Aluminium rolling mills keep cast slabs flat in stacks between the casthouse and the saw line. The slabs lie directly on one another, crosswise to the lane, with a rough cast skin. The mills want a gantry handling robot with a gripper. It travels on floor rails, takes a slab, carries it over the stacks and sets it down, with nobody inside the fence.

Each machine works indoors in metal dust, two shifts a day. If power fails, it must keep hold of the slab and keep it up. Floor strips 14 m long, at 5,800 mm centres, are ready for the track. The lowest slab lies on bearers 130 mm high that end short of its sides.

A machine builder with its own welding shop makes four a year. Its lathe takes work up to 300 mm across, and it has no large boring mill.

| Need | Target or limit |
| --- | --- |
| Rated slab | 6 t |
| Slab sizes | 1,100 to 1,750 mm wide, 250 to 340 thick, up to 4,430 long |
| Grip | holds twice the slab's weight at every width |
| Travel along the lane | 10 m |
| Adjustment across the lane | at least 550 mm |
| Underside of the carried slab | at least 2.0 m above the floor |
| Swing of the slab in travel | at most 50 mm each way |
| Placing | within 10 mm |
| Output over the full run | 12 slabs an hour |
| Height | at most 5.7 m |
| Load per wheel, laden | at most 60 kN |
| Largest piece on the road | 2.5 m wide, 2.6 m high |
| Supply | 400 V three-phase, 14 kW |
| Protection | IP54 |
| Stop functions | PL d, ISO 13849 |
| Proof load | 125% standing, 110% moving |

**Design reasoning**

**Loads.** I estimate the grab at 2.1 t, and trolley with hoist at 1.6 t. The ropes then carry 8.1 t (79.5 kN), the bridge 9.7 t (95 kN) and the track 14.1 t.

**1. Holding a slab that offers only its sides**
- Hooks need a gap underneath, and stacked slabs have none. Vacuum at 0.5 bar needs 118 kN / 0.05 MPa = 2.4 m² of cups sealing on cast skin. So four jaws press on the long sides, in two pairs 1,470 apart.
- Tongs closed by the slab's weight let go when the ropes slacken. A cylinder of 125 bore at 160 bar gives 196 kN whatever the ropes do. One cylinder joins the heads of each pair, and a timing link makes both jaws swing alike.
- The cylinder pin is 200 above the pivot and the pad 520 below. At 1,450 width that gives about 75 kN a pad. Over the width range the levers change, and the force runs from 60 to 91 kN. The narrowest slab hangs inside the pivots, so its weight takes 4 kN off the grip.
- Twice the slab's weight asks most at 1,100 width: 22 kN on each pad, against 60 − 9 = 51 kN of grip, a grip factor of 0.43. Hardened teeth on a rib 25 wide bite into the aluminium. Their crown is centred on the tip pin, so they meet the slab at any jaw angle.
- The jaw's arm is two S355 cheeks, 25 thick and 250 deep. The cylinder bends it with up to 196 kN × 0.22 m = 43 kNm, on 521 cm³: 83 MPa. Two shifts at 12 slabs an hour repeat that some 190 times a day, so fatigue at the inner corner (radius 25) and the welds must be worked out before release.
- A thin slab may lie on a wider one, so the jaws must end above its underside. At 1,100 width, with the grab's feet 100 above the slab, they end 230 below its top: 20 short of the underside at 250 thick. Jaws 50 longer would need slabs of 300, or bearers. Below the tip pin the cheeks carry only the lean of the pad's block, 14.7 kN × 120 / 48 = 37 kN, in shear on 2 × 25 × 250: 3 MPa.

**2. Lifting 2.2 m under a 5.7 m ceiling**
- A rigid mast would stop all swing. With the slab carried at just 2.0 m, it would start at the grab's top (3.22 m) and need 1.87 m of stroke and some 0.6 m of guide: 5.7 m. That uses up the whole height limit, with nothing left for a drive above it.
- Ropes fit. A bought 10 t hoist stands on the trolley, with two ropes of 12 in four falls of 20 kN. The sheaves rise between the girders; a grab whose sheaves stopped below them would need a bridge 320 higher for the same lift.
- Drum torque needed: 79.5 kN / 2 × 0.15 m = 6.0 kNm. Available: 7.55 kNm, at 4 m/min. At 12 slabs an hour the hoist runs 44% of the time; its specification names no duty class yet, and must. The spring brake holds 100 N m × 170 = 17 kNm.
- To stop the swing, horns on the raised grab enter lined guides under the trolley, with 3 play a side over 290 of height. At the slab's underside that is 6 / 290 × 1,400 = 29 mm. Full travel speed is allowed only when docked.

**3. A portal that clears the slab and fits on a lorry**
- Two I-girders, 400 × 160, are welded from flats. The worst trolley position gives 45 kNm each, on 1,100 cm³: 41 MPa.
- Knee braces stiffen the frame across the lane. They also limit the side shift: fully raised, the longest slab stops 34 short of the right pair.
- In one piece the portal is too tall for the road. Bolted splices at 1,700 leave an upper part 2.09 m wide and 2.28 m high.

**4. Travel without skidding**
- The wheels are 2,320 apart, with the driven front pair 740 from the load's line and the rear pair 1,580. About 68% of the weight sits on the driven wheels. Equal spacing would lower the highest wheel load but lose traction.
- The worst front wheel carries about 52 kN with the trolley fully shifted.
- Two 1.5 kW gearmotors give 2 × 2.89 kN at 0.49 m/s. Rolling at 1% takes 1.4 kN; the rest accelerates the machine at 0.3 m/s².
- The wheels are 350 over their flanges, too large for the lathe, so they are milled from sawn C45 rounds. Each is pressed on its axle and runs between two spherical roller bearings.
- The bearing bores sit in separate housings 480 long, which an ordinary mill can take. These are welded to the sill on mandrels.
- The end buffers must absorb ½ × 14.1 t × 0.49² = 1.7 kJ. Each of the two takes 2.3 kJ.

**5. Setting the slab across the lane**
- Four flanged wheels of 160 run on flat bars on the girders. A 0.37 kW gearmotor turns both right wheels through one shaft: 3.48 kN, against about 1.4 kN of rolling resistance at 1.5%.
- Lugs 5 below the girders' top flanges keep the trolley from climbing off.

**6. Power and signals across four moving joints**
- A spring reel pays out the supply cable. A cable chain serves the trolley, and a second reel and a spiral cable serve the grab.
- The hydraulic unit rides on the grab. On the trolley it would need oil hoses that follow the whole lift.
- Laser meters on both end frames read position and skew. Load pins in the rope anchors show when the slab is down, and only then may the jaws open.
- Without current, spring brakes close and the load-holding valves lock the cylinders. Whether the locked oil keeps enough pressure as it cools isn't shown: that must be worked out, or each cylinder given an accumulator behind its valves.
- Lowering the grab, once laden and once empty, returns up to (79.5 + 20.6) kN × 2.2 m = 220 kJ a slab. At 17 slabs an hour the braking resistor sheds 1.04 kW. An open guard would let in the metal dust, so its housing is closed and painted. With 0.73 m² of free wall, at about 14 W/m²K, it runs some 100 K above the hall; 500 high instead of 800, it would run near 150 K.

**Making, at four a year**
- Frames: S355 tube and flats, sawn; plates laser-cut; all welded, then painted. No castings, because patterns would not pay.
- Pins and axles: 42CrMo4, turned and ground. Pivot pins are hardened and run in greased bronze bushes.
- Jaw cheeks and sheave hangers: bored slightly larger than their pins and welded on dummy pins, so the bores line up.
- Bought: hoist, gearmotors, cylinders, hydraulic unit, bearings, reels, chain, cabinet, controls and gate locks.

**Assembly and service**
1. Lay the rails and weld on their stops.
2. Fit each lower end frame with wheels, cartridges, gearmotors and buffers, and stand it on its rail.
3. Lower the upper portal on and bolt the splices.
4. Set on the trolley with its hoist, then fit lugs and guide liners.
5. Bolt on the pipe guard frame, cabinet, conduits and chain.
6. Bring the grab in from below, reeve the ropes, wire up, fit the locks to the fence's gates, set limits and test.

For service, two jacking threads draw each wheel cartridge with its bearing, and with the frame jacked up the wheel set drops out downwards. Keepers free the jaw and sheave pins.

**Check against the brief**

| Need | Verdict |
| --- | --- |
| 6 t slab | Met by calculation: 6.0 of 7.55 kNm at the drum |
| Slab sizes | Met by geometry: the jaws reach 1,084 to 1,795, which leaves only 22 a side to lower them over the widest slab. With the feet 100 above the slab they end at most 230 below its top, so one 250 thick can lie on a wider one without bearers. At 1,750 width the hoist must stop lower, or the pads press only 22 below the top edge |
| Grip, twice the weight | To be tested: needs a grip factor of 0.43 |
| Travel | Met: 10 m |
| Adjustment across | Met: 645 mm, with the longest slab fully raised |
| Underside | Met: 2.21 m at the lowest grip |
| Swing | Met by geometry: 29 mm, docked |
| Placing | Not shown, and to be tested: the trolley's wheels alone can drift 7 each way along the lane, so their grooves should be narrowed first |
| Output | Met: lifts 131 s, travel 43, shift 14, jaws 20; about 17 an hour |
| Height | Met: 5.16 m, over the grab's cable reel |
| Wheel load | Met standing: about 52 kN, from estimated masses. A stop by the brakes adds some 4, so the machine must be weighed |
| Road size | Met: upper portal 2.09 × 2.28 m; grab 1.89 × 2.34 m in plan |
| Supply | Met at 400 V, as the PLC lets hoist and full-speed travel run only in turn: hoist and pump give 10.5 kW at their shafts and draw about 12.5 kW; all motors at full load together would draw more than 14 kW |
| IP54 | Met by the ratings ordered: cabinet, hoist, gearmotors, hydraulic unit, cable reels, supply plug, stop stations, sensors, gate locks and the closed braking resistor all have IP54 or better |
| PL d | To be validated, gate locks included; the stop circuits have two channels |
| Proof load | To be tested |

**Trade-offs and open risks.** The grip is friction alone, with nothing under the slab if the teeth slip, so the fence must keep people out. This stays open until the grip is tested; if it falls short, the cylinders need a larger bore. The fence belongs to the site and isn't in the model, nor are the locks yet, but each machine comes with a lock to PL d and IP54 for every gate. Springs keep it shut, even if power fails, and a handle inside always opens it. The safety PLC releases it only when the drives are off and the load pins show the slab is down. While a gate is open, the lock's two contacts keep the drives off. No machine starts work before its locks are fitted and tested. Undocked, the grab hangs free on its ropes and travel must be slow; the speed that keeps its swing within 50 mm is still to be calculated. The 34 mm at the knee braces leaves no room for a longer slab, and the longest one must be gripped within 30 mm of its middle if the trolley is to use its full shift.

design.py (build123d, millimetres) builds the pieces and their assembly, and ends with product, the parts list, where each made piece names the folder of its shop programs. Part 1 of 5:

FILE: design.py
"""Rail-travelling gantry that grips, lifts and stacks aluminium rolling slabs of 6 t."""

import math
from collections import defaultdict, namedtuple

from build123d import *


X, Y, Z = Vector(1, 0, 0), Vector(0, 1, 0), Vector(0, 0, 1)  # along the bridge, along the rails, up
BOTH = (-1, 1)
ON_BASE = (Align.CENTER, Align.CENTER, Align.MIN)
WELD_GAP = 0.2  # a side, round a turned boss in its plate
TUBE_PLAY = 2  # of a window on hollow section to EN 10219, which may be 1 % over its size
VENT = 16  # lets the air out of a tube that is welded shut

# Metric fasteners
PITCH = {5: 0.8, 6: 1, 8: 1.25, 10: 1.5, 12: 1.75, 14: 2, 16: 2, 20: 2.5, 24: 3}
CLEAR = {5: 5.5, 6: 6.6, 8: 9, 10: 11, 12: 13.5, 14: 16, 16: 17.5, 24: 26}
HEXAGON = {8: (13, 5.3), 10: (16, 6.4), 12: (18, 7.5), 14: (21, 8.8), 16: (24, 10), 24: (36, 15)}  # ISO 4017: across flats, head
NUT_H = {16: 14.8, 24: 21.5}  # ISO 4032
SOCKET = {5: (8.5, 4), 6: (10, 5), 8: (13, 6), 12: (18, 10), 16: (24, 14)}  # ISO 4762: head, key
Key = namedtuple("Key", "w h length shaft hub")  # DIN 6885 A, with its depths in shaft and hub
WHEEL_KEY, SHAFT_KEY, REDUCER_KEY = Key(22, 14, 90, 9, 5.4), Key(12, 8, 50, 5, 3.3), Key(12, 8, 110, 5, 3.3)
SHAFT_D = 40  # the reducers' hollow shafts and the UCF208 bearings

# Track: crane rail A55 to DIN 536 on a sole plate
SPAN = 5800
TRAVEL = (-7000, 3000)  # set by the site
TRACK_START, RAIL_L, RAILS = -8580, 2800, 5
RAIL_TOP, RAIL_HEAD, RAIL_FOOT = 90, 55, 150
SOLE_W, SOLE_T, CLIP_PITCH = 240, 25, 900
RAIL_STOP, TALL_STOP_H, RAIL_STOP_RIB, RAIL_STOP_T, REFLECTOR = (170, 260), 600, 200, 20, (150, 150, 2)
RAIL_BUFFER, RAIL_BUFFER_BASE, RAIL_BUFFER_BOLTS = (125, 190), (160, 8), 125  # stops the laden machine from full speed with under 40 kN

# End frames; a tube is (width, height, wall)
SILL, LEG, TIE, SIGN_TIE, STRUT = (200, 300, 12), (250, 150, 10), (120, 120, 6), (120, 80, 6), (100, 100, 6)
SILL_TOP, SILL_ENDS = 440, (-980, 1820)
HOUSING_L = 480  # the sill's ends are bored apart and butt-welded on
POCKET, AXLE_SLOT = (364, 130, 12), 72  # the wheel goes in here from below with its axle
LEG_Y = 700
FOOT, FOOT_GUSSET, FOOT_T = (270, 170), (35, 80), 12
SPLICE_Z, SPLICE, SPLICE_T, SPLICE_BOLTS = 1700, (330, 280), 25, (250, 210)
LOWER_TIE_Z, SIGN_TIE_Z = 1590, 1880
PANEL_T, WINDOW_W, WINDOW_R = 10, 670, 60
LOWER_WINDOWS, UPPER_WINDOWS = [(910, 1505)], [(2030, 2550), (2900, 3255)]
STRUT_TOP, STRUT_ANGLE = 1560, 58
END_PLATE, END_PLATE_Z, END_PLATE_T, BUFFER_PLATE_T = (200, 350), 275, 15, 12
BUFFER_BOLTS = [(x, z) for x in (-78, 78) for z in (-148, 5, 135)] + [(0, 85)]
BUFFER, BUFFER_Z, BUFFER_SCREWS = (110, 200, 90), -50, 120
HOOD, HOOD_T, HOOD_R, HOOD_WINDOW, REAR_HOOD_Y = (200, 210, 130), 4, 6, (130, 40), 1620
METER, METER_Z, METER_BEAM, METER_SCREWS, METER_EYES = (150, 110, 50), 135, 155, 100, 60
SIGN, SIGN_FOOT, SIGN_T, SIGN_R, SIGN_X, SIGN_SCREWS = (840, 255), 45, 3, 4, 56, 700

# Travel wheels; distances along an axle are from the middle of its wheel
WHEEL_D, WHEEL_FLANGE, WHEEL_W = 315, 350, 116
WHEEL_GROOVE, FLANGE_TAPER, TREAD_ROOT = RAIL_HEAD + 10, 0.1, 2
AXLE_SHOULDER, WHEEL_RECESS = (88, 6), 90  # the wheel is pressed home against it
HUB_D, WHEEL_HUB, WHEEL_SKIN, WHEEL_PCD = 80, 120, 1, 230  # the hub is spot-faced out of the sawn faces
WHEEL_BEARING = (70, 125, 31)  # spherical roller bearing 22214
WHEEL_SEAL, SHAFT_SEAL = (90, 110, 12), (50, 72, 8)  # DIN 3760
BEARING_AT, CARTRIDGE_AT = 82, 66
CARTRIDGE_D, CARTRIDGE_FLANGE, FLANGE_T, CARTRIDGE_PCD, CARTRIDGE_SCREWS = 145, 200, 17, 175, 5
COVER_T, COVER_BOSS, COVER_BOSS_H, NIPPLE_R = 10, 110, 8, 46
NIPPLE_ANGLE = 90 - 180 / CARTRIDGE_SCREWS  # behind a gearmotor the nipple looks out between two screws
END_PLAY, SHIM_T, SHOULDER_CLEAR = 0.3, 1, 1  # the play at each cover is set by the thickness of its shim
SHAFT_PLUG = 68  # the drive shaft is pressed and keyed into the axle
GEARMOTOR_AT, HOLLOW_SHAFT, SHAFT_CAP = 258, 172, (72, 96)
TORQUE_ARM, TORQUE_LUG, TORQUE_SHELF, SHELF_GUSSET = 190, 30, (190, 90, 20), (115, 220)
TORQUE_BUFFER, TORQUE_SQUEEZE, TORQUE_SLEEVE, TORQUE_WASHER_T, LUG_HOLE = (60, 20), 2, (20, 3), 6, 24
MOTOR_AT, MOTOR_L, BRAKE_L, ENCODER_L, COWL_L = 225, 175, 50, 60, 145  # frame 90; the other motors in proportion
SHIFT_SIZE, HOIST_SIZE = 0.8, 1.6

# Bridge
BRIDGE_TOP, GIRDER_H, GIRDER_L = 3800, 400, 6000
GIRDER_W, GIRDER_T, WEB_T, GIRDER_END_T = 160, 15, 10, 25
STIFFENERS, SNIPE = (1085, 1465, 2770), 20
CABLE_HOLE = (570, 3470, 60)  # in the end ties
BRACE, BRACE_Z, BRACE_ANGLE, BRACE_PAD, BRACE_PAD_X = (150, 100, 6), 2622, 34, (420, 140, 10), 1675
TROLLEY_RAIL, TROLLEY_RAIL_X, SHIFT_STOP = (50, 65), (-1700, 1900), (70, 110, 25)
LONG_STOP_L = 225
SCALE_X, SCALE_Z, SCALE_PLATE, SCALE = 270, 3676, (-95, 670, 6), (660, 108, 5)
TICKS, TICK_PITCH, TICK_W, TICK_DEPTH, TICK_TOP, TICK_L = 13, 50, 16, 3, 32, (34, 68)
SCALE_SCREWS = [(x, -36) for x in (-250, 250)]
TRAY_X, TRAY_Y, TRAY_Z, TRAY_T, TRAY_BRACKETS = (-1560, -500), (785, 965), 3500, 6, (-1520, -1140, -640)
CHAIN, CHAIN_Y, CHAIN_PITCH, CHAIN_LINKS = (110, 40), -895, 55, (12, 17, 3)  # links: in the tray, in the loop, on top
CHAIN_FIXED, CHAIN_FOOT, CHAIN_SCREWS = -780, 60, 130
CHAIN_PLACES = ((22, -34), (18, -10), (14, 10), (16, 30))  # hoist, grab, side shift, signals: diameter, and place across the chain
TRAY_CLAMP_X, ARM_CLAMP_AT, CABLE_CLAMP_W = -535, 80, 20

# Guard frame
PIPE, GUARD_Z, GUARD_Y, GUARD_X, POST_X = (160, 5), 4520, 925, (-1560, 2650), (-410, 1690)
POST_PLATE, POST_PLATE_T, POST_BOLTS, PIPE_GUSSET, COPE_EAR = 240, 15, 180, 170, 30

# Trolley
TROLLEY_X, SHIFT = 40, (-275, 370)  # the longest slab, fully raised, stays 34 short of the right knee braces and 89 of the left
BEAM_L, BEAM_W, BEAM_H, BEAM_Z, BEAM_SIDE_T, BEAM_T, BEAM_FLOOR = 2420, 150, 200, 3860, 15, 10, 20
TROLLEY_BASE, TROLLEY_WHEEL_D, TROLLEY_FLANGE, TROLLEY_WHEEL_W = 2200, 160, 190, 95
TROLLEY_GROOVE = TROLLEY_RAIL[0] + 14
UCF_SIDE, UCF_BOLTS, UCF_FLANGE, UCF_RING, UCF_BACK, UCF_GRUB, SHAFT_HOLE = 130, 102, 16, (52, 49), 2, 43, 60  # UCF208
UCF_PIN, UCF_PINS = (6, 30), [(0, -57), (0, 57)]  # spring pins to ISO 8752 take the wheel's load off the bolts
COUPLING, STUB_REACH, SHIFT_MOTOR_Y = (78, 90), 46, -350
CROSS_BEAM, CROSS_X, HOIST_PAD, HOIST_BOLT_Y = (120, 200, 8), 900, (80, 100, 30), 510
GUIDE, GUIDE_Z, LINER, LINER_SCREWS, GUIDE_PLAY = (120, 60, 8), 3455, (90, 15, 340), 200, 3
DOCK_CHEEK_Y, DOCK_CHEEK_T, DOCK_NOSE_Z, DOCK_CHEEK_Z = 430, 20, (3650, 3720), (3560, 4040)
LUG, LUG_PITCH, LUG_GAP = (40, 40, 90), 50, 5  # under the girders' top flanges
TROLLEY_BUFFER, TROLLEY_BUFFER_Z, CHAIN_ARM_T = (50, 25), 3935, 12
POINTER, POINTER_T, POINTER_PAD, POINTER_Z, POINTER_SCREWS = (56, 262), 5, (44, 110, 20), 3940, 70

# Hoist, about the grab's middle
GRAB_X, LIFT = -20, 2200
HOIST_END, HOIST_Y, HOIST_TOP, HOIST_FOOT_T = (910, 1005), 450, 4575, 25
HOIST_TIE_Y, HOIST_TIE_Z = (-450, -210), (4335, 4565)
DRUM_D, DRUM_Z, DRUM_L, DRUM_SHAFT, ROPE_D, ROPE_PITCH = 300, 4370, 1780, 80, 12, 14
WOUND_TURNS, SPARE_GROOVES = 8, 2  # of each rope with the grab up; the lift takes 4.7 turns and leaves 3.3 before the clamps
HOIST_MOTOR_Y, LAYSHAFT_Y, GEAR_CASE_END, HOIST_MOTOR_X = -100, 45, 1245, 1365
HOIST_BOX, HOIST_BOX_AT = (230, 200, 225), (-435, -330)
ANCHOR_Z, ANCHOR_EYE, ANCHOR_SEAT, LOAD_PIN_Z, LOAD_PIN_D, LOAD_PIN_HEAD, LOAD_PIN_FLAG = 4130, (64, 30), 80, 4290, 30, 30, (55, 6)
REEL_AT, REEL_D, REEL_BASE_X, REEL_BOLTS = (-1060, -330, 4885), 540, -600, (300, 180)

# Grab
JAW_X, JAW_W, CHEEK_T = 735, 240, 25
PIVOT_Y, PIVOT_Z, JAW_SWING = 760, 3000, 20  # each way, for slabs from 1100 to 1750 wide
# A jaw's points are outward and upward from its pivot: (out, up, corner radius)
CHEEK = [(410, -400, 120), (410, 255, 250), (50, 255, 40), (-140, -40, 15), (-140, -70, 10), (160, -70, 25),
         (160, -350, 80), (-8, -520, 50), (25, -640, 50), (260, -640, 70), (330, -510, 120)]  # ends above the underside of a slab of 250
CHEEK_EAR = [(-45, -70, 15), (-35, -138, 30), (35, -138, 30), (45, -70, 15)]
CYLINDER_PIN, TIP_PIN, HEEL_AT, TIMING_CRANK = (90, 200), (85, -520), (228, -500), 100
CHEEK_PINS = (HEEL_AT, (300, 60), (300, -280))  # holes that hold a cheek down while it is bored
JAW_WEB, JAW_SHELF, HEEL = (365, -385, 12), (255, 405, -55, 20), (100, 10)
PIVOT_D, EYE_PIN_D, TIP_PIN_D, SHEAVE_PIN_D, PIN_OVER = 80, 60, 50, 60, 22
PIN_PLAY, SHEAVE_PIN_PLAY, HANGER_BORE = 0.25, 0.06, 60.2  # cheeks and hangers are bored loose and welded on dummy pins, so true to 0.2
KEEPER, KEEPER_BOLTS, KEEPER_LINE, KEEPER_BITE = (42, 106, 10), 70, 22, 9  # axle holder after DIN 15058
BOSS_D, BOSS_L, BUSH_D, BUSH_L, BUSH_FLANGE = 140, 178, 95, 70, (120, 5.5)
TIP_BLOCK, TIP_BEVEL = (150, 155, 189), 17
TIP_STOP, TIP_STOP_Z, TIP_SCREW_Z, TIP_SCREW_PITCH, TIP_SCREW_L = (25, 70), -585, -568, 55, 30
SPACER_PLAY = 0.5
PAD, PAD_SCREWS, PAD_TOOTH, PAD_LAND, PAD_ROOT = (150, 100, 35), (96, 56), 10, 0.3, 1
PAD_BASE, PAD_RIB, PAD_RIB_ROOT = 20, 25, 2
LINK_W, LINK_EYE, LINK_T, LINK_PIN, LINK_SHOULDER = 50, 70, 25, 25, 30
LINK_THREAD, LINK_WASHER = (20, 27), (25, 44, 4)  # ISO 7379 and ISO 7089
CYLINDER, BARREL_L, CYLINDER_EYE, STROKE = (125, 70, 145), 1000, (90, 188), 320  # bore, rod, outside
GRAB_BEAM, GRAB_BEAM_Y, GRAB_BEAM_Z, TOP_BEAM, TOP_BEAM_Z = (150, 150, 8), 545, 2810, (100, 100, 8), 3380
SIDE_GAP, SIDE_T, ARM_GAP, ARM_T = 170, 15, 50, 20  # from the middle of a jaw
SIDE_PLATE = [(670, 2705, 40), (735, 2790, 60), (735, 2900, 100), (520, 3450, 60), (520, 3570, 20), (470, 3640, 20), (400, 3640, 20), (300, 3470, 40)]
HORN_TOP = [(520, 3780, 20), (495, 3830, 10), (400, 3830, 20)]  # of the outer plates, behind the girder
SHOE, SHOE_Z, SHOE_L, SHOE_CUTS = (50, 10), 3465, 300, ((0, 0), (0, -55))
STRIKER, STRIKER_Z = (50, 220, 12), 3290
SIDE_WINDOW = (450, 2855, 3125, 25)
ARM_PLATE = [(420, 2900, 60), (420, 2700, 20), (870, 2700, 30), (870, 3095, 100)]  # between a jaw's cheeks
GRAB_GUSSET, DECK, POWER_UNIT_BOLTS = (160, 290, 12), (760, 1200, 10), (600, 470)
GRAB_BOX, GRAB_BOX_AT = (100, 210, 110), (35, -555)
LANDING_FOOT, LANDING_X = (80, 80, 8), 290
SHEAVE_D, SHEAVE_RIM, SHEAVE_W, SHEAVE_Z, SHEAVE_BEARING = 250, 276, 58, 3585, (60, 95, 46)  # bearing SL04 5012
CIRCLIP_GROOVE, CIRCLIP_T = (98.5, 3.15), 3  # DIN 472 95
HANGER_W, HANGER_T, HANGER_GAP, HANGER_FOOT = 170, 15, 62, 3302
ROPE_GUARD_R, ROPE_GUARD_T, ROPE_GUARD_LEG = SHEAVE_RIM / 2 + 3, 4, 30

# Slabs
SLAB, SLAB_Z = (4430, 1450, 340), 2310
STACK_SLAB, STACK_AT, TIMBER, TIMBER_X = (4100, 1100, 250), (230, 700), (80, 700, 130), 1450

# Cabinet, conduits and small electrics
CABINET, CABINET_Y, CABINET_Z, CABINET_T, DOOR_D = (320, 1550, 1830), -110, 1915, 2, 22
CABINET_RAIL, CABINET_RAILS_Z, CABINET_BOLTS_Y = (100, 15), (2100, 3200), (-500, 500)
BACK_PLATE, BACK_PLATE_T, BACK_PLATE_BOLTS, STANDOFF = (1240, 1650), 5, (1180, 1590), 25
DOOR_SCREWS, HINGES_Z = [(40, -891), (40, 891), (755, -715), (755, 715)], (-715, 715)  # from the cabinet's middle
CONDUITS, CONDUIT_X, CONDUIT_CLAMPS, CONDUIT_WALL = ((40, 3615), (40, 3515), (25, 3462)), 890, (1030, 2440), 1.5
CONDUIT_STRUT, CLAMP_Z, CLAMP_BOLTS_Z, SADDLE_T = (40, 10), (3432, 3680), (3565, 3660), 6
BRANCHES, BRANCH_Y, BRANCH_LEAN, NIPPLE_AT = ((2825, 3578), (2950, 3488)), -855, 30, (2710, -810, 3370)
LEG_CONDUIT, LEG_CONDUIT_Z, LEG_CLAMPS_Z, LEG_CONDUIT_PITCH, CLAMP_PAD = 20, (700, 1435), (815, 1330), 62, (104, 30, 10)
MAIN_REEL_AT, MAIN_REEL_D, MAIN_REEL_X, REEL_PAD, MAIN_REEL_BOLTS = (400, 600), 600, 3235, (280, 280, 20), 230
MAIN_REEL_SLOT, MAIN_REEL_CORE, MAIN_REEL_LAYERS = 76, 320, 2  # three turns a layer; 12.2 m fill four layers, to 512
BOX_PAD, BOX_PAD_Z, SITE_BOX, SITE_BOX_Z, SUPPLY_BOX, SUPPLY_BOX_Z = (90, 720, 12), 1210, (150, 350, 210), 1340, (130, 160, 130), 1000
RESISTOR, RESISTOR_Z, RESISTOR_SCREWS, RESISTOR_FOOT_T = (240, 800, 260), 2900, (140, 830), 3  # above the cabinet's air intake
SWITCH, SWITCH_PAD, EAR = (40, 40, 55), (40, 84, 10), 12  # boxes are screwed on by two ears
STOP_BOX, SOCKET_AT, PLUG_L = (68, 68, 53), 25, 40  # sensors have M12 plugs to IEC 61076-2-101
FAN, FAN_SCREWS, FAN_UP, HORN, HORN_UP, RADIO, RADIO_UP = (250, 200, 110), 226, 250, (110, 110, 90), 700, (120, 160, 70), 1100
BUSH_GRIP, ELBOW_R = 8, 53
TRAVEL_SWITCH, SHIFT_SWITCH, TOP_SWITCH_Y, SLAB_SWITCH_X, LENS_AT = (-200, 195), (600, 3875), 250, 140, 38
TRAVEL_FLAG_L, SHIFT_FLAG_L, FLAG_W, FLAG_T, FLAG_BEYOND = 800, 200, 110, 10, 100  # each warns a braking distance before the buffer
EARTH_LUG, PORTAL_EARTH, TROLLEY_EARTH, GRAB_EARTH = (17, 30, 2), (2975, 1250), (-600, 3980), (270, -525)
SUPPLY_D, PLUG_Y, CABLE_ANCHOR_Y, CABLE_RISE, SUPPLY_PLUG = 24, TRACK_START + 300, TRACK_START + 900, 35, (120, 44, 76)  # of the trailing cable
CLIP_X, CLIP_SCREW, CLIP_T = 2850, 22, 3  # on the right front leg, with its screw below the cable
# On the cabinet's back plate: (across, up) from its middle, for the modules (across, which rail), and (wide, high, deep)
HOIST_INVERTER, SMALL_INVERTER = (190, 380, 210), (100, 240, 180)
INVERTERS_AT = [(-400, 480), (-130, 480), (60, 480), (250, 480)]
DIN_RAIL, DIN_RAILS_AT, DIN_SCREWS = (1000, 35, 7.5), (50, -250, -600), 960  # EN 60715
MODULES = {"Isolator": ((-390, 0), (90, 90, 80)), "Breakers": ((-135, 0), (378, 85, 72)), "Main contactor": ((130, 0), (110, 100, 100)),
           "Pump starter": ((270, 0), (55, 150, 110)), "Brake relays": ((380, 0), (110, 90, 75)), "Power supply": ((-380, 1), (85, 125, 125)),
           "PLC": ((-60, 1), (400, 110, 80)), "Safety relay": ((250, 1), (45, 100, 115)), "Valve relay": ((340, 1), (45, 100, 115)),
           "Terminals": ((0, 2), (800, 60, 48))}

# Sizes that follow from the above
AXLE_Z = RAIL_TOP + WHEEL_D / 2
SILL_Z = SILL_TOP - SILL[1] / 2
WHEELS_Y = (SILL_ENDS[0] + HOUSING_L / 2, SILL_ENDS[1] - HOUSING_L / 2)
SILL_L = SILL_ENDS[1] - SILL_ENDS[0] - 2 * HOUSING_L
GIRDER_Z = BRIDGE_TOP - GIRDER_H
WEB_H, WEB_Y, FLANGE_Y = GIRDER_H - 2 * GIRDER_T, LEG_Y + WEB_T / 2, LEG_Y + GIRDER_W / 2
LOWER_LEG_L, UPPER_LEG_L = SPLICE_Z - SPLICE_T - SILL_TOP - FOOT_T, GIRDER_Z - SPLICE_Z - SPLICE_T
TIE_L = 2 * LEG_Y - LEG[1]
STRUT_L = (STRUT_TOP - SILL_TOP) / math.sin(math.radians(STRUT_ANGLE))
BRACE_L = (GIRDER_Z - BRACE_PAD[2] - BRACE_Z) / math.sin(math.radians(BRACE_ANGLE))
POST_L = GUARD_Z - BRIDGE_TOP - POST_PLATE_T
AXLE_END = BEARING_AT + WHEEL_BEARING[2]
COVER_AT = SILL[0] / 2 + FLANGE_T + SHIM_T
SHAFT_END = GEARMOTOR_AT + HOLLOW_SHAFT / 2 - 4
BEAM_TOP, BEAM_GAP = BEAM_Z + BEAM_H, BEAM_W - 2 * BEAM_SIDE_T
TROLLEY_AXLE_Z = BRIDGE_TOP + TROLLEY_RAIL[1] + TROLLEY_WHEEL_D / 2
STUB_END = BEAM_W / 2 + UCF_BACK + UCF_RING[1]
LINE_SHAFT_L = 2 * (LEG_Y - STUB_END - STUB_REACH - 1)
HOIST_Z = BEAM_TOP + HOIST_PAD[2]
DRUM_Y = SHEAVE_D / 2 + DRUM_D / 2
HORN_X, HORN_Y = JAW_X + SIDE_GAP + SIDE_T, HORN_TOP[0][0]
GUIDE_Y = HORN_Y + SHOE[1] + GUIDE_PLAY + LINER[1] + GUIDE[1] / 2
TORQUE_GAP = TORQUE_BUFFER[1] - TORQUE_SQUEEZE
TORQUE_SLEEVE_L, TORQUE_SEAT = TORQUE_LUG + 2 * TORQUE_GAP, TORQUE_LUG + TORQUE_GAP + TORQUE_WASHER_T
JAW_GAP = JAW_W - 2 * CHEEK_T
GRAB_BEAM_L, DECK_Z = 2 * (JAW_X + SIDE_GAP), GRAB_BEAM_Z + GRAB_BEAM[1] / 2
LINK_L = 2 * math.hypot(PIVOT_Y, TIMING_CRANK)
LIFT_A_DEGREE, REEL_WINDING, MAIN_REEL_WINDING = math.pi * DRUM_D / 360 / 2, REEL_D - 50, MAIN_REEL_CORE + (2 * MAIN_REEL_LAYERS - 1) * SUPPLY_D
LANDING_FOOT_L = GRAB_BEAM_Z - GRAB_BEAM[1] / 2 - SLAB_Z - SLAB[2]
CYLINDER_L = 2 * (PIVOT_Y + CYLINDER_PIN[0])
JAWS_SHUT, JAWS_OPEN = [round(2 * (CYLINDER_PIN[0] - Vector(CYLINDER_PIN).rotate(Axis.Z, k * JAW_SWING).X)) for k in BOTH]
TOP_SWITCH_X = GRAB_X + HORN_X + 6
CHAIN_Z, CHAIN_RISE = TRAY_Z + TRAY_T + CHAIN[1] / 2, CHAIN_PITCH / math.sin(math.pi / 2 / CHAIN_LINKS[1])
CHAIN_MOVING = CHAIN_FIXED - (CHAIN_LINKS[0] - CHAIN_LINKS[2]) * CHAIN_PITCH
CABINET_X = SPAN / 2 + LEG[0] / 2 + CABINET_RAIL[1]
CONDUIT_L = CABINET_X + CABINET_T + BUSH_GRIP - CONDUIT_X
CONDUIT_BED = FLANGE_Y + CONDUIT_STRUT[1]
CHAIN_DROP = CHAIN_Z + CHAIN_RISE - BEAM_TOP - CHAIN_ARM_T


# Ways of drawing that many pieces share

Drilling = namedtuple("Drilling", "at along d depth tapped blind pitch sink", defaults=(False, False, None, 0))


def grid(across, up, middle=(0, 0)):
    return [(middle[0] + i * across / 2, middle[1] + k * up / 2) for i in BOTH for k in BOTH]


def circle_of(pcd, count, first=0):
    return [(pcd / 2 * math.cos(angle), pcd / 2 * math.sin(angle)) for k in range(count) for angle in [math.radians(first + 360 * k / count)]]


def tapped(points, thread, thickness):
    """Threads through a plate that lies on z = 0."""
    return [Drilling((x, y, thickness), (0, 0, -1), thread, thickness, True) for x, y in points]


def drilled(points, d, thickness, bottom=0):
    return [Drilling((x, y, bottom + thickness), (0, 0, -1), d, thickness) for x, y in points]


def oblong(w, h, r=0, middle=(0, 0)):
    return [(middle[0] + i * w / 2, middle[1] + k * h / 2, r) for i, k in ((-1, -1), (1, -1), (1, 1), (-1, 1))]


def mirrored(half):
    """The outline whose right half this is."""
    return [*half, *[(-x, *rest) for x, *rest in reversed(half)]]


def gusset(w, h, land=10):
    return [(0, 0), (w, 0), (w, land), (land, h), (0, h)]


def outline(corners):
    """A sketch through the corners (x, y) or (x, y, radius)."""
    with BuildSketch() as sketch:
        Polygon(*[corner[:2] for corner in corners], align=None)
        for x, y, *radius in corners:
            if radius and radius[0]:
                fillet(sketch.vertices().sort_by_distance((x, y, 0))[0], radius[0])
    return sketch.sketch


def drill(holes):
    """Cuts the holes in the part that is being built. A blind thread ends in its tap drill and the drill's point."""
    alike = defaultdict(list)
    for hole in holes:
        alike[hole._replace(at=None, along=None)].append(Plane(hole.at, z_dir=hole.along))
    for hole, places in alike.items():
        with Locations(*places):
            Cylinder(hole.d / 2, hole.depth, align=ON_BASE, mode=Mode.SUBTRACT)
            if hole.sink:
                Cone(hole.sink / 2, 0, hole.sink / 2, align=ON_BASE, mode=Mode.SUBTRACT)
            if hole.blind:
                core, depth = tap_drill(hole) / 2, hole.depth + 3 * PITCH[hole.d]
                Cylinder(core, depth, align=ON_BASE, mode=Mode.SUBTRACT)
                with Locations((0, 0, depth)):
                    Cone(core, 0, core / math.tan(math.radians(59)), align=ON_BASE, mode=Mode.SUBTRACT)


def tap_drill(hole):
    return round(hole.d - (hole.pitch or PITCH[hole.d]), 1)


def plate(corners, thickness, windows=(), rounds=(), holes=()):
    """A cut plate on z = 0, with windows, round cuts (x, y, d) and drilled holes."""
    with BuildPart() as part:
        extrude(outline(corners), amount=thickness)
        for window in windows:
            extrude(outline(window), amount=thickness, mode=Mode.SUBTRACT)
        drill([Drilling((x, y, 0), (0, 0, 1), d, thickness) for x, y, d in rounds])
        drill(holes)
    return part.part


def sawn(section, length, start=(0, 0), end=(0, 0), holes=(), solid=False):
    """Stock along x from 0: tube (w, h, wall), pipe (d, wall) or a solid flat (w, h). start, end: mitre and bevel of the cuts."""
    with BuildPart() as part:
        with BuildSketch(Plane.YZ.offset(-2 * section[0])):
            if solid:
                Rectangle(*section)
            elif len(section) == 2:
                Circle(section[0] / 2)
                Circle(section[0] / 2 - section[1], mode=Mode.SUBTRACT)
            else:
                w, h, wall = section
                RectangleRounded(w, h, 2 * wall)
                RectangleRounded(w - 2 * wall, h - 2 * wall, wall, mode=Mode.SUBTRACT)
        extrude(amount=length + 4 * section[0])
        for x, angles, keep in ((0, start, Keep.TOP), (length, end, Keep.BOTTOM)):
            split(bisect_by=Plane((x, 0, 0), z_dir=(1, *(-math.tan(math.radians(a)) for a in angles))), keep=keep)
        drill(holes)
    return part.part


def chamfered(profile):
    """A closed profile of corners (d, z) or (d, z, chamfer) as plain points (d, z)."""
    points = []
    for before, (d, z, *size), after in zip([profile[-1], *profile], profile, [*profile[1:], profile[0]]):
        for other in (before, after) if size else ():
            run = math.hypot((other[0] - d) / 2, other[1] - z)
            points.append((d + (other[0] - d) * size[0] / run, z + (other[1] - z) * size[0] / run))
        points += [] if size else [(d, z)]
    return points


def turned(profile, holes=(), cuts=()):
    """A round piece about z."""
    with BuildPart() as part:
        with BuildSketch(Plane.XZ):
            Polygon(*[(d / 2, z) for d, z in chamfered(profile)], align=None)
        revolve(axis=Axis.Z)
        for cut in cuts:
            add(cut, mode=Mode.SUBTRACT)
        drill(holes)
    return part.part


def ring(bore, outside, width, edge=0.5):
    return [(bore, 0, edge), (outside, 0, edge), (outside, width, edge), (bore, width, edge)]


def key_seat(key, d, z):
    """The room of a key in the +x side of a shaft."""
    with BuildPart() as seat:
        with BuildSketch(Plane((d / 2 - key.shaft, 0, z), x_dir=Z, z_dir=X)):
            SlotOverall(key.length, key.w)
        extrude(amount=key.h)
    return seat.part


def keyway(key, d, z0, z1):
    """The room of a key in the +x side of a hub."""
    with BuildPart() as way:
        with Locations((0, 0, z0)):
            Box(d / 2 + key.hub, key.w, z1 - z0, align=(Align.MIN, Align.CENTER, Align.MIN))
    return way.part


def block(x, y, z, mode=Mode.ADD):
    """A box between these limits, in the part that is being built."""
    with Locations((sum(x) / 2, sum(y) / 2, sum(z) / 2)):
        Box(abs(x[1] - x[0]), abs(y[1] - y[0]), abs(z[1] - z[0]), mode=mode)


def rod(start, way, d, length, mode=Mode.ADD):
    """A cylinder from start, in the part that is being built."""
    with Locations(Plane(start, z_dir=way)):
        Cylinder(d / 2, length, align=ON_BASE, mode=mode)


def about(size):
    return (-size / 2, size / 2)


# Track stops and end frames

RAIL_BUFFER_AT = END_PLATE_Z + BUFFER_Z - RAIL_TOP
RAIL_STOP_HOLES = tapped(grid(RAIL_BUFFER_BOLTS, RAIL_BUFFER_BOLTS, (0, RAIL_BUFFER_AT)), 12, RAIL_STOP_T)


def make_rail_stop(h=RAIL_STOP[1]):
    """A tall one carries the reflector of a distance meter."""
    return plate(oblong(RAIL_STOP[0], h, 10, (0, h / 2)), RAIL_STOP_T, holes=RAIL_STOP_HOLES)


def make_rail_stop_rib():
    return plate(gusset(RAIL_STOP_RIB, RAIL_STOP[1] - 20, 25), RAIL_STOP_T)


def make_travel_flag():
    return plate(oblong(FLAG_W, TRAVEL_FLAG_L, 10), FLAG_T)


def make_shift_flag():
    return plate(oblong(SHIFT_FLAG_L, FLAG_W, 10), FLAG_T)


def make_sill():
    return sawn(SILL, SILL_L)


HOUSING_BORE, CARTRIDGE_BOLTS = (HOUSING_L / 2, AXLE_Z - SILL_Z), circle_of(CARTRIDGE_PCD, CARTRIDGE_SCREWS, 90)
HOUSING_HOLES = [Drilling((HOUSING_BORE[0] + x, side * SILL[0] / 2, HOUSING_BORE[1] + z), (0, -side, 0), 12, SILL[2], True)
                 for side in BOTH for x, z in CARTRIDGE_BOLTS]


def make_wheel_housing():
    with BuildPart() as housing:
        add(sawn(SILL, HOUSING_L))
        rod((HOUSING_BORE[0], -SILL[0] / 2, HOUSING_BORE[1]), Y, CARTRIDGE_D, SILL[0], Mode.SUBTRACT)
        with BuildSketch(Plane((HOUSING_L / 2, 0, -SILL[1] / 2))):
            RectangleRounded(*POCKET)
        extrude(amount=SILL[2], mode=Mode.SUBTRACT)
        block([HOUSING_BORE[0] + x for x in about(AXLE_SLOT)], about(SILL[0]), (-SILL[1] / 2, HOUSING_BORE[1]), Mode.SUBTRACT)
        drill(HOUSING_HOLES)
    return housing.part


END_PLATE_HOLES = tapped(BUFFER_BOLTS, 12, END_PLATE_T)


def make_sill_end_plate():
    return plate(oblong(*END_PLATE, 8), END_PLATE_T, [oblong(50, BUFFER_SCREWS + 50, 20, (0, BUFFER_Z))], holes=END_PLATE_HOLES)


def make_buffer_plate():
    """Its lower edge sweeps the rail."""
    holes = BUFFER_BOLTS + [(0, BUFFER_Z + k * BUFFER_SCREWS / 2) for k in BOTH]
    return plate(oblong(*END_PLATE, 8), BUFFER_PLATE_T, rounds=[(x, y, CLEAR[12]) for x, y in holes])


def make_foot_plate():
    return plate(oblong(*FOOT, 8), FOOT_T)


def make_foot_gusset():
    return plate(gusset(*FOOT_GUSSET, 12), FOOT_T)


def make_lower_leg():
    return sawn(LEG, LOWER_LEG_L)


def make_upper_leg():
    return sawn(LEG, UPPER_LEG_L)


def make_splice_plate():
    return plate(oblong(*SPLICE, 12), SPLICE_T, rounds=[(0, 0, 2 * VENT), *[(x, y, CLEAR[24]) for x, y in grid(*SPLICE_BOLTS)]])


LOWER_TIE_HOLES = [Drilling((TIE_L / 2 + k * (STOP_BOX[1] + EAR) / 2, 0, TIE[1] / 2), (0, 0, -1), 5, TIE[2], True) for k in BOTH]
SIGN_SCREW_X = SIGN_X - SIGN_FOOT + 14
SIGN_TIE_HOLES = [Drilling((TIE_L / 2 + k * SIGN_SCREWS / 2, -SIGN_SCREW_X, SIGN_TIE[1] / 2), (0, 0, -1), 6, SIGN_TIE[2], True) for k in BOTH]


def make_lower_tie():
    return sawn(TIE, TIE_L, holes=LOWER_TIE_HOLES)


def make_sign_tie():
    return sawn(SIGN_TIE, TIE_L, holes=SIGN_TIE_HOLES)


def make_upper_tie():
    return sawn(SIGN_TIE, TIE_L)


def make_head_tie():
    return sawn(TIE, TIE_L)


def windows(heights, bottom):
    return [oblong(WINDOW_W, z1 - z0, WINDOW_R, (0, (z0 + z1) / 2 - bottom)) for z0, z1 in heights]


def make_lower_panel():
    half = [(TIE_L / 2 - 2 * SNIPE, 0), (TIE_L / 2, 2 * SNIPE), (TIE_L / 2, LOWER_TIE_Z - TIE[1] / 2 - SILL_TOP)]
    return plate(mirrored(half), PANEL_T, windows(LOWER_WINDOWS, SILL_TOP))


def make_upper_panel():
    bottom = SIGN_TIE_Z + SIGN_TIE[1] / 2
    return plate(mirrored([(TIE_L / 2, 0), (TIE_L / 2, GIRDER_Z - TIE[1] - bottom)]), PANEL_T, windows(UPPER_WINDOWS, bottom))


STRUT_CUTS = ((STRUT_ANGLE, 0), (STRUT_ANGLE - 90, 0))
BRACE_CUTS = ((BRACE_ANGLE, 0), (BRACE_ANGLE - 90, 0))


def make_rear_strut():
    return sawn(STRUT, STRUT_L, *STRUT_CUTS)


SHELF_HOLES = tapped([(GEARMOTOR_AT - SILL[0] / 2, 0)], 12, TORQUE_SHELF[2])


def make_torque_shelf():
    length, w, t = TORQUE_SHELF
    return plate([(0, -w / 2), (length, -w / 2, 15), (length, w / 2, 15), (0, w / 2)], t, holes=SHELF_HOLES)


def make_shelf_gusset():
    return plate([(SNIPE, 0), *gusset(*SHELF_GUSSET, 15)[1:], (0, SNIPE)], FOOT_T)


def make_torque_washer():
    with BuildPart() as washer:
        rod((0, 0, 0), Z, TORQUE_BUFFER[0], TORQUE_WASHER_T)
        drill(drilled([(0, 0)], CLEAR[12], TORQUE_WASHER_T))
    return washer.part


def make_torque_sleeve():
    """The bolt draws both washers tight on this, which sets the squeeze of the rubber between them."""
    return sawn(TORQUE_SLEEVE, TORQUE_SLEEVE_L)


HOOD_BEND = HOOD_R + HOOD_T
HOOD_RELIEF = 4
METER_HOLES = [(k * METER_SCREWS / 2, METER_Z - 35) for k in BOTH]
METER_SOCKETS = [(k * METER_EYES / 2, METER_Z - 30, METER[2]) for k in BOTH]
HOOD_OPENING = oblong(*HOOD_WINDOW, 6, (0, METER_BEAM))


def hood(window):
    """A wall on z = 0, with two sides and a roof folded up from it."""
    w, h, depth = HOOD
    fold = [(0, 0), (HOOD_BEND, 0, HOOD_BEND), (HOOD_BEND, depth), (HOOD_R, depth), (HOOD_R, HOOD_T, HOOD_R), (0, HOOD_T)]
    flange = outline([(-HOOD_RELIEF, 0), *fold[1:-1], (-HOOD_RELIEF, HOOD_T)])
    wall_x, wall_y = w / 2 - HOOD_BEND, h - HOOD_BEND
    with BuildPart() as part:
        block((-wall_x, wall_x), (0, wall_y), (0, HOOD_T))
        extrude(Plane((wall_x, 0, 0), X, -Y) * flange, amount=-(wall_y - HOOD_RELIEF))
        extrude(Plane((-wall_x, 0, 0), -X, Y) * flange, amount=wall_y - HOOD_RELIEF)
        extrude(Plane((0, wall_y, 0), Y, X) * flange, amount=wall_x - HOOD_RELIEF, both=True)
        if window:
            extrude(outline(HOOD_OPENING), amount=HOOD_T, mode=Mode.SUBTRACT)
        drill(drilled(METER_HOLES, CLEAR[6], HOOD_T))
    return part.part


def make_front_hood():
    return hood(True)


def make_rear_hood():
    return hood(False)


SIGN_HOLES = [(k * SIGN_SCREWS / 2, SIGN_SCREW_X - SIGN_X) for k in BOTH]


def make_sign():
    """Its foot lies on z = 0, and its face looks along +y."""
    angle = [(-SIGN_FOOT, 0), (0, 0, SIGN_R + SIGN_T), (0, SIGN[1]), (-SIGN_T, SIGN[1]), (-SIGN_T, SIGN_T, SIGN_R), (-SIGN_FOOT, SIGN_T)]
    with BuildPart() as sign:
        extrude(Plane.YZ * outline(angle), amount=SIGN[0] / 2, both=True)
        drill(drilled(SIGN_HOLES, CLEAR[6], SIGN_T))
    return sign.part


# Travel wheels and their bearings

WHEEL_SCREWS = circle_of(WHEEL_PCD, 8)
WHEEL_HOLES = [Drilling((x, y, k * (WHEEL_W / 2 + WHEEL_SKIN)), (0, 0, -k), CLEAR[8], WHEEL_W / 2 + 2 * WHEEL_SKIN) for k in BOTH for x, y in WHEEL_SCREWS]


SHOULDER_AT = AXLE_SHOULDER[1] - WHEEL_W / 2


def tread(d, flange, groove):
    """The room between a wheel's tapered flanges, about z."""
    mouth = groove / 2 + FLANGE_TAPER * (flange - d)
    with BuildPart() as room:
        revolve(Plane.XZ * outline([(flange - d / 2, -mouth), (flange - d / 2, mouth), (d / 2, groove / 2, TREAD_ROOT), (d / 2, -groove / 2, TREAD_ROOT)]), axis=Axis.Z)
    return room.part


def make_travel_wheel():
    """Larger than the lathe swings, so screwed down through its web and milled."""
    face = WHEEL_W / 2 + WHEEL_SKIN
    half = [(WHEEL_HUB, WHEEL_W / 2), (WHEEL_HUB, face), (WHEEL_FLANGE, face, 2)]
    bore = [(WHEEL_RECESS, -WHEEL_W / 2), (WHEEL_RECESS, SHOULDER_AT), (HUB_D, SHOULDER_AT, 1), (HUB_D, WHEEL_W / 2, 1)]
    cuts = [tread(WHEEL_D, WHEEL_FLANGE, WHEEL_GROOVE), keyway(WHEEL_KEY, HUB_D, *about(WHEEL_W))]
    return turned([*bore, *half, *[(d, -z, *edge) for d, z, *edge in reversed(half)]], WHEEL_HOLES, cuts)


HUB_SEAT, JOURNAL = HUB_D + 0.06, WHEEL_BEARING[0] + 0.02  # press fit; m6
AXLE_OUTSIDE = [(JOURNAL, -AXLE_END, 1), (JOURNAL, -WHEEL_W / 2), (AXLE_SHOULDER[0], -WHEEL_W / 2, 0.5), (AXLE_SHOULDER[0], SHOULDER_AT, 0.5), (HUB_SEAT, SHOULDER_AT),
                (HUB_SEAT, WHEEL_W / 2 - 0.5, 1), (JOURNAL, WHEEL_W / 2 - 0.5), (JOURNAL, AXLE_END, 1)]
PLUG_FROM, AXLE_RELIEF = AXLE_END - SHAFT_PLUG - 2, 49
IDLER_AXLE = [(0, -AXLE_END), *AXLE_OUTSIDE, (0, AXLE_END)]
DRIVE_AXLE = [(AXLE_RELIEF, -AXLE_END, 1), *AXLE_OUTSIDE, (SHAFT_D, AXLE_END, 1), (SHAFT_D, PLUG_FROM), (AXLE_RELIEF, PLUG_FROM)]


def make_idler_axle():
    return turned(IDLER_AXLE, cuts=[key_seat(WHEEL_KEY, HUB_D, 0)])


def make_drive_axle():
    return turned(DRIVE_AXLE, cuts=[key_seat(WHEEL_KEY, HUB_D, 0), keyway(SHAFT_KEY, SHAFT_D, PLUG_FROM, AXLE_END)])


PLUG_D, SLIP_D, COLLAR_END = SHAFT_D + 0.04, SHAFT_D - 0.02, GEARMOTOR_AT - HOLLOW_SHAFT / 2
DRIVE_SHAFT = [(0, AXLE_END - SHAFT_PLUG), (PLUG_D, AXLE_END - SHAFT_PLUG, 1), (PLUG_D, AXLE_END), (SHAFT_SEAL[0], AXLE_END, 0.5),
               (SHAFT_SEAL[0], COLLAR_END, 1.5), (SLIP_D, COLLAR_END), (SLIP_D, SHAFT_END, 1), (0, SHAFT_END)]
DRIVE_SHAFT_KEYS = [(SHAFT_KEY, AXLE_END - SHAFT_PLUG / 2 - 2), (REDUCER_KEY, GEARMOTOR_AT)]
DRIVE_SHAFT_HOLES = [Drilling((0, 0, SHAFT_END), (0, 0, -1), 16, 30, True, True)]


def make_drive_shaft():
    return turned(DRIVE_SHAFT, DRIVE_SHAFT_HOLES, [key_seat(key, SHAFT_D, z) for key, z in DRIVE_SHAFT_KEYS])


CAP_BORE, CAP_FLOOR = 32, 16
CAP = [(CLEAR[16], 0), (SHAFT_CAP[0], 0, 1), (*SHAFT_CAP, 3), (CAP_BORE, SHAFT_CAP[1], 1), (CAP_BORE, CAP_FLOOR), (CLEAR[16], CAP_FLOOR)]
WHEEL_SPACER = ring(WHEEL_BEARING[0] + 0.2, WHEEL_SEAL[0], BEARING_AT - WHEEL_W / 2, 1)


def make_shaft_cap():
    """Draws the reducer's hollow shaft against the drive shaft's collar."""
    return turned(CAP)


def make_wheel_spacer():
    """Locates the wheel, and is the land of the lip seal."""
    return turned(WHEEL_SPACER)


SPIGOT_D, CARTRIDGE_LAND, SEAL_END = CARTRIDGE_D - 0.1, 104, CARTRIDGE_AT + WHEEL_SEAL[2]
CARTRIDGE = [(WHEEL_SEAL[1], CARTRIDGE_AT, 1), (SPIGOT_D, CARTRIDGE_AT, 1), (SPIGOT_D, SILL[0] / 2), (CARTRIDGE_FLANGE, SILL[0] / 2, 1),
             (CARTRIDGE_FLANGE, COVER_AT - SHIM_T, 1), (WHEEL_BEARING[1], COVER_AT - SHIM_T, 1), (WHEEL_BEARING[1], BEARING_AT - SHOULDER_CLEAR),
             (CARTRIDGE_LAND, BEARING_AT - SHOULDER_CLEAR), (CARTRIDGE_LAND, SEAL_END), (WHEEL_SEAL[1], SEAL_END)]
CARTRIDGE_HOLES = [*drilled(CARTRIDGE_BOLTS, CLEAR[12], FLANGE_T, SILL[0] / 2),
                   *[Drilling((x, y, COVER_AT - SHIM_T), (0, 0, -1), 10, FLANGE_T, True) for x, y in circle_of(CARTRIDGE_PCD, 2)]]


def make_cartridge():
    """Screws in its two threads jack it out of the housing, and the bearing with it."""
    return turned(CARTRIDGE, CARTRIDGE_HOLES)


def make_cover_shim():
    with BuildPart() as shim:
        with BuildSketch():
            Circle(CARTRIDGE_FLANGE / 2 - 1)
            Circle(WHEEL_BEARING[1] / 2 + 0.5, mode=Mode.SUBTRACT)
            with Locations(CARTRIDGE_BOLTS):
                Circle(CLEAR[12] / 2, mode=Mode.SUBTRACT)
        extrude(amount=SHIM_T)
    return shim.part


COVER_TOP, COVER_ROOM, COVER_FLOOR, COVER_SPIGOT = COVER_AT + COVER_T + COVER_BOSS_H, 112, COVER_AT + 2, WHEEL_BEARING[1] - 0.2
COVER_OUTSIDE = [(COVER_ROOM, COVER_FLOOR), (COVER_ROOM, AXLE_END + END_PLAY), (COVER_SPIGOT, AXLE_END + END_PLAY, 0.5), (COVER_SPIGOT, COVER_AT),
                 (CARTRIDGE_FLANGE, COVER_AT, 0.5), (CARTRIDGE_FLANGE, COVER_AT + COVER_T, 2), (COVER_BOSS, COVER_AT + COVER_T), (COVER_BOSS, COVER_TOP, 2)]
SHAFT_WAY = SHAFT_SEAL[0] + 6
COVER = [(0, COVER_FLOOR), *COVER_OUTSIDE, (0, COVER_TOP)]
SHAFT_COVER = [(SHAFT_WAY, COVER_FLOOR), *COVER_OUTSIDE, (SHAFT_SEAL[1], COVER_TOP, 0.5), (SHAFT_SEAL[1], COVER_TOP - SHAFT_SEAL[2]), (SHAFT_WAY, COVER_TOP - SHAFT_SEAL[2])]


def cover_holes(nipple_r):
    nipple = Drilling((*circle_of(2 * nipple_r, 1, NIPPLE_ANGLE)[0], COVER_TOP), (0, 0, -1), 8, COVER_TOP - COVER_FLOOR, True, pitch=1)
    return [nipple, *drilled(CARTRIDGE_BOLTS, CLEAR[12], COVER_T, COVER_AT)]


def make_bearing_cover():
    return turned(COVER, cover_holes(0))


def make_shaft_cover():
    return turned(SHAFT_COVER, cover_holes(NIPPLE_R))


# Bridge

def make_girder_flange():
    return sawn((GIRDER_W, GIRDER_T), GIRDER_L, solid=True)


def make_girder_web():
    return sawn((WEB_T, WEB_H), GIRDER_L, solid=True)


def make_girder_end_plate():
    return plate(oblong(GIRDER_W, GIRDER_H), GIRDER_END_T)


def make_stiffener():
    w = FLANGE_Y - WEB_Y
    return plate([(SNIPE, 0), (w, 0), (w, WEB_H), (SNIPE, WEB_H), (0, WEB_H - SNIPE), (0, SNIPE)], WEB_T)


def make_end_tie():
    """Reaches between the flanges to both webs, and stands on the head tie."""
    web, flange, top = LEG_Y - WEB_T / 2, LEG_Y - GIRDER_W / 2 - 1, GIRDER_H - GIRDER_T
    half = [(flange, 0), (flange, GIRDER_T), (web - SNIPE, GIRDER_T), (web, GIRDER_T + SNIPE), (web, top - SNIPE), (web - SNIPE, top)]
    return plate(mirrored(half), WEB_T, rounds=[(-CABLE_HOLE[0], CABLE_HOLE[1] - GIRDER_Z, CABLE_HOLE[2])])


def make_knee_brace():
    return sawn(BRACE, BRACE_L, *BRACE_CUTS)


def make_brace_pad():
    return plate(oblong(*BRACE_PAD[:2], 10), BRACE_PAD[2])


def make_trolley_rail():
    return sawn(TROLLEY_RAIL, TROLLEY_RAIL_X[1] - TROLLEY_RAIL_X[0], solid=True)


def make_shift_stop():
    return plate(gusset(*SHIFT_STOP[:2], 25), SHIFT_STOP[2])


def make_long_shift_stop():
    length, h, t = SHIFT_STOP
    return plate([(0, 0), *[(x + LONG_STOP_L - length, z) for x, z in gusset(length, h, 25)[1:-1]], (0, h)], t)


SCALE_PLATE_HOLES = tapped([(SCALE_X + x, SCALE_Z - GIRDER_Z - GIRDER_T + y) for x, y in SCALE_SCREWS], 5, SCALE_PLATE[2])


def make_scale_plate():
    x0, x1, t = SCALE_PLATE
    return plate([(x0, 0), (x1, 0), (x1, WEB_H), (x0, WEB_H)], t, holes=SCALE_PLATE_HOLES)


TICK_MARKS = [((k - TICKS // 2) * TICK_PITCH, TICK_L[k % (TICKS // 2) == 0]) for k in range(TICKS)]


def make_scale():
    """White engraving laminate; the ticks are cut through to its black core."""
    with BuildPart() as strip:
        add(plate(oblong(*SCALE[:2], 4), SCALE[2], rounds=[(x, y, CLEAR[5]) for x, y in SCALE_SCREWS]))
        with BuildSketch(Plane.XY.offset(SCALE[2])):
            for x, length in TICK_MARKS:
                with Locations((x, TICK_TOP - length / 2)):
                    SlotOverall(length, TICK_W, rotation=90)
        extrude(amount=-TICK_DEPTH, mode=Mode.SUBTRACT)
    return strip.part


TRAY_HOLES = tapped([(x, CHAIN_Y + k * CHAIN_SCREWS / 2) for x in (CHAIN_FIXED + CHAIN_FOOT - 15, TRAY_CLAMP_X) for k in BOTH], 6, TRAY_T)


def make_chain_tray():
    (x0, x1), (y0, y1) = TRAY_X, TRAY_Y
    return plate([(x0, -y1, 10), (x1, -y1, 10), (x1, -y0, 10), (x0, -y0, 10)], TRAY_T, holes=TRAY_HOLES)


def make_tray_bracket():
    w, h = TRAY_Y[1] - WEB_Y - 10, TRAY_Z - GIRDER_Z - GIRDER_T
    return plate([(SNIPE, 0), (FLANGE_Y - WEB_Y, 0), (w, h - 15), (w, h), (0, h), (0, SNIPE)], WEB_T)


STRUT_HOLES = [Drilling((z - GIRDER_Z, 0, CONDUIT_STRUT[1] / 2), (0, 0, -1), 8, CONDUIT_STRUT[1], True) for z in CLAMP_BOLTS_Z]


def make_conduit_strut():
    return sawn(CONDUIT_STRUT, GIRDER_H, holes=STRUT_HOLES, solid=True)


def make_power_conduit():
    return sawn((CONDUITS[0][0], CONDUIT_WALL), CONDUIT_L)


def make_signal_conduit():
    return sawn((CONDUITS[2][0], CONDUIT_WALL), CONDUIT_L)


def make_leg_conduit():
    return sawn((LEG_CONDUIT, CONDUIT_WALL), LEG_CONDUIT_Z[1] - LEG_CONDUIT_Z[0])

CLAMP_PAD_HOLES = tapped([(0, 0)], 8, CLAMP_PAD[2])
REEL_PAD_HOLES = tapped(grid(MAIN_REEL_BOLTS, MAIN_REEL_BOLTS), 12, REEL_PAD[2])
BOX_PAD_HOLES = tapped([(0, z - BOX_PAD_Z + k * (box[1] + EAR) / 2) for z, box in ((SITE_BOX_Z, SITE_BOX), (SUPPLY_BOX_Z, SUPPLY_BOX)) for k in BOTH], 5, BOX_PAD[2])
SWITCH_PAD_HOLES = tapped([(0, k * (SWITCH[1] + EAR) / 2) for k in BOTH], 5, SWITCH_PAD[2])
CABINET_RAIL_L = 2 * LEG_Y + 60
CABINET_RAIL_HOLES = [Drilling((CABINET_RAIL_L / 2 + y, 0, CABINET_RAIL[1] / 2), (0, 0, -1), 12, CABINET_RAIL[1], True) for y in CABINET_BOLTS_Y]


def make_clamp_pad():
    return plate(oblong(*CLAMP_PAD[:2], 4), CLAMP_PAD[2], holes=CLAMP_PAD_HOLES)


def make_reel_pad():
    return plate(oblong(*REEL_PAD[:2], 10), REEL_PAD[2], holes=REEL_PAD_HOLES)


def make_box_pad():
    return plate(oblong(*BOX_PAD[:2], 6), BOX_PAD[2], holes=BOX_PAD_HOLES)


def make_switch_pad():
    return plate(oblong(*SWITCH_PAD[:2], 4), SWITCH_PAD[2], holes=SWITCH_PAD_HOLES)


def make_cabinet_rail():
    return sawn(CABINET_RAIL, CABINET_RAIL_L, holes=CABINET_RAIL_HOLES, solid=True)


INVERTERS = list(zip(INVERTERS_AT, (HOIST_INVERTER, SMALL_INVERTER, SMALL_INVERTER, SMALL_INVERTER)))
DIN_HOLES = [(k * DIN_SCREWS / 2, up) for up in DIN_RAILS_AT for k in BOTH]
BACK_PLATE_HOLES = tapped([(x, y + k * (size[1] + EAR) / 2) for (x, y), size in INVERTERS for k in BOTH] + DIN_HOLES, 5, BACK_PLATE_T)


def make_back_plate():
    return plate(oblong(*BACK_PLATE, 10), BACK_PLATE_T, rounds=[(x, y, CLEAR[10] + 1) for x, y in grid(*BACK_PLATE_BOLTS)], holes=BACK_PLATE_HOLES)


# Guard frame; its pipes run round it anticlockwise seen from above, mitred at the corners

CORNER_CUTS = ((45, 0), (-45, 0))
LEFT_REAR_CUTS, RIGHT_REAR_CUTS, REAR_POST_CUTS = ((0, -45), (-45, 0)), ((45, 0), (0, 45)), ((0, 0), (-45, 0))


def make_front_pipe():
    return sawn(PIPE, GUARD_X[1] - GUARD_X[0], *CORNER_CUTS)


def make_cross_pipe():
    return sawn(PIPE, 2 * GUARD_Y, *CORNER_CUTS)


def make_left_rear_pipe():
    return sawn(PIPE, POST_X[0] - GUARD_X[0], *LEFT_REAR_CUTS)


def make_right_rear_pipe():
    return sawn(PIPE, GUARD_X[1] - POST_X[1], *RIGHT_REAR_CUTS)


def make_rear_post():
    return sawn(PIPE, POST_L, *REAR_POST_CUTS)


def make_front_post():
    """Coped to the pipe that lies on it."""
    with BuildPart() as post:
        add(sawn(PIPE, POST_L - COPE_EAR))
        rod((POST_L, 0, -PIPE[0]), Z, PIPE[0], 2 * PIPE[0], Mode.SUBTRACT)
    return post.part


def make_pipe_gusset():
    return plate([(SNIPE, 0), *gusset(PIPE_GUSSET, PIPE_GUSSET)[1:], (0, SNIPE)], WEB_T)


POST_HOLES = [(x, y, CLEAR[16]) for x, y in grid(POST_BOLTS, POST_BOLTS)]


def make_post_plate():
    return plate(oblong(POST_PLATE, POST_PLATE, 12), POST_PLATE_T, rounds=[(0, 0, VENT), *POST_HOLES])


def make_post_shelf():
    return plate(mirrored([(POST_PLATE / 2, FLANGE_Y - GUARD_Y), (POST_PLATE / 2, POST_PLATE / 2, 12)]), GIRDER_T, rounds=POST_HOLES)


def make_post_bracket():
    w = GUARD_Y + POST_PLATE / 2 - WEB_Y - 15
    return plate([(SNIPE, 0), (w, 0), (w, 20), (FLANGE_Y - WEB_Y, 130), (0, 170), (0, SNIPE)], GIRDER_T)


# Trolley

TROLLEY_AXLES = [(k * TROLLEY_BASE / 2, TROLLEY_AXLE_Z - BEAM_Z) for k in BOTH]
BEAM_SIDE_HOLES = [*tapped([point for axle in TROLLEY_AXLES for point in grid(UCF_BOLTS, UCF_BOLTS, axle)], 14, BEAM_SIDE_T),
                   *drilled([(x + along, z + up) for x, z in TROLLEY_AXLES for up, along in UCF_PINS], UCF_PIN[0], BEAM_SIDE_T)]
BEAM_FLOOR_L = TROLLEY_BASE - TROLLEY_FLANGE - 30
BEAM_END_HOLES = tapped([(0, TROLLEY_BUFFER_Z - BEAM_Z - BEAM_FLOOR)], 10, BEAM_T)


def make_beam_side():
    return plate(oblong(BEAM_L, BEAM_H, 4, (0, BEAM_H / 2)), BEAM_SIDE_T, rounds=[(x, y, SHAFT_HOLE) for x, y in TROLLEY_AXLES], holes=BEAM_SIDE_HOLES)


def make_beam_top():
    return sawn((BEAM_GAP, BEAM_T), BEAM_L, solid=True)


def make_beam_floor():
    return sawn((BEAM_GAP, BEAM_T), BEAM_FLOOR_L, solid=True)


def make_beam_end():
    return plate(mirrored([(BEAM_GAP / 2, 0), (BEAM_GAP / 2, BEAM_H - BEAM_FLOOR - BEAM_T)]), BEAM_T, holes=BEAM_END_HOLES)


CROSS_BEAM_L = 2 * LEG_Y - BEAM_W
HOIST_PAD_HOLES = [Drilling((HOIST_PAD[1] / 2, 0, HOIST_PAD[2] / 2), (0, 0, -1), 24, HOIST_PAD[2], True)]


def make_cross_beam():
    return sawn(CROSS_BEAM, CROSS_BEAM_L)


def make_hoist_pad():
    return sawn((HOIST_PAD[0], HOIST_PAD[2]), HOIST_PAD[1], holes=HOIST_PAD_HOLES, solid=True)


LINER_HOLES_X = [(LINER[2] + k * LINER_SCREWS) / 2 for k in BOTH]
LUG_AT = BRIDGE_TOP - GIRDER_T - LUG_GAP - LUG[0] / 2 - GUIDE_Z
LUG_BOLTS = [(LUG_AT, k * LUG_PITCH / 2) for k in BOTH]
LUG_HOLES = [Drilling((LUG[2] / 2 + y, 0, LUG[1] / 2), (0, 0, -1), 12, LUG[1], True) for _, y in LUG_BOLTS]
GUIDE_HOLES = [*[Drilling((x, 0, GUIDE[1] / 2), (0, 0, -1), 6, GUIDE[2], True) for x in LINER_HOLES_X],
               *drilled(LUG_BOLTS, CLEAR[12], GUIDE[1], -GUIDE[1] / 2), *drilled(LUG_BOLTS, SOCKET[12][0] + 2, GUIDE[2], GUIDE[1] / 2 - GUIDE[2])]
LINER_HOLES = [Drilling((x, 0, LINER[1] / 2), (0, 0, -1), CLEAR[6], LINER[1], sink=13.5) for x in LINER_HOLES_X]
LINER_CUTS = ((0, 45), (0, 0))


def make_dock_guide():
    """The grab's horns rise between four of these."""
    return sawn(GUIDE, BEAM_Z - GUIDE_Z, holes=GUIDE_HOLES)


def make_dock_cheek():
    """From a cross beam's outer side, at its true height. Its nose steadies a horn against the side shift."""
    nose = HORN_X + GUIDE_PLAY - CROSS_X - CROSS_BEAM[0] / 2
    (foot, top), (low, high) = DOCK_CHEEK_Z, DOCK_NOSE_Z
    return plate([(0, top), (0, high + 40, 20), (nose, high, 10), (nose, low, 40), (0, foot, 5), (30, foot, 10), (70, BEAM_Z, 30), (20, top)], DOCK_CHEEK_T)
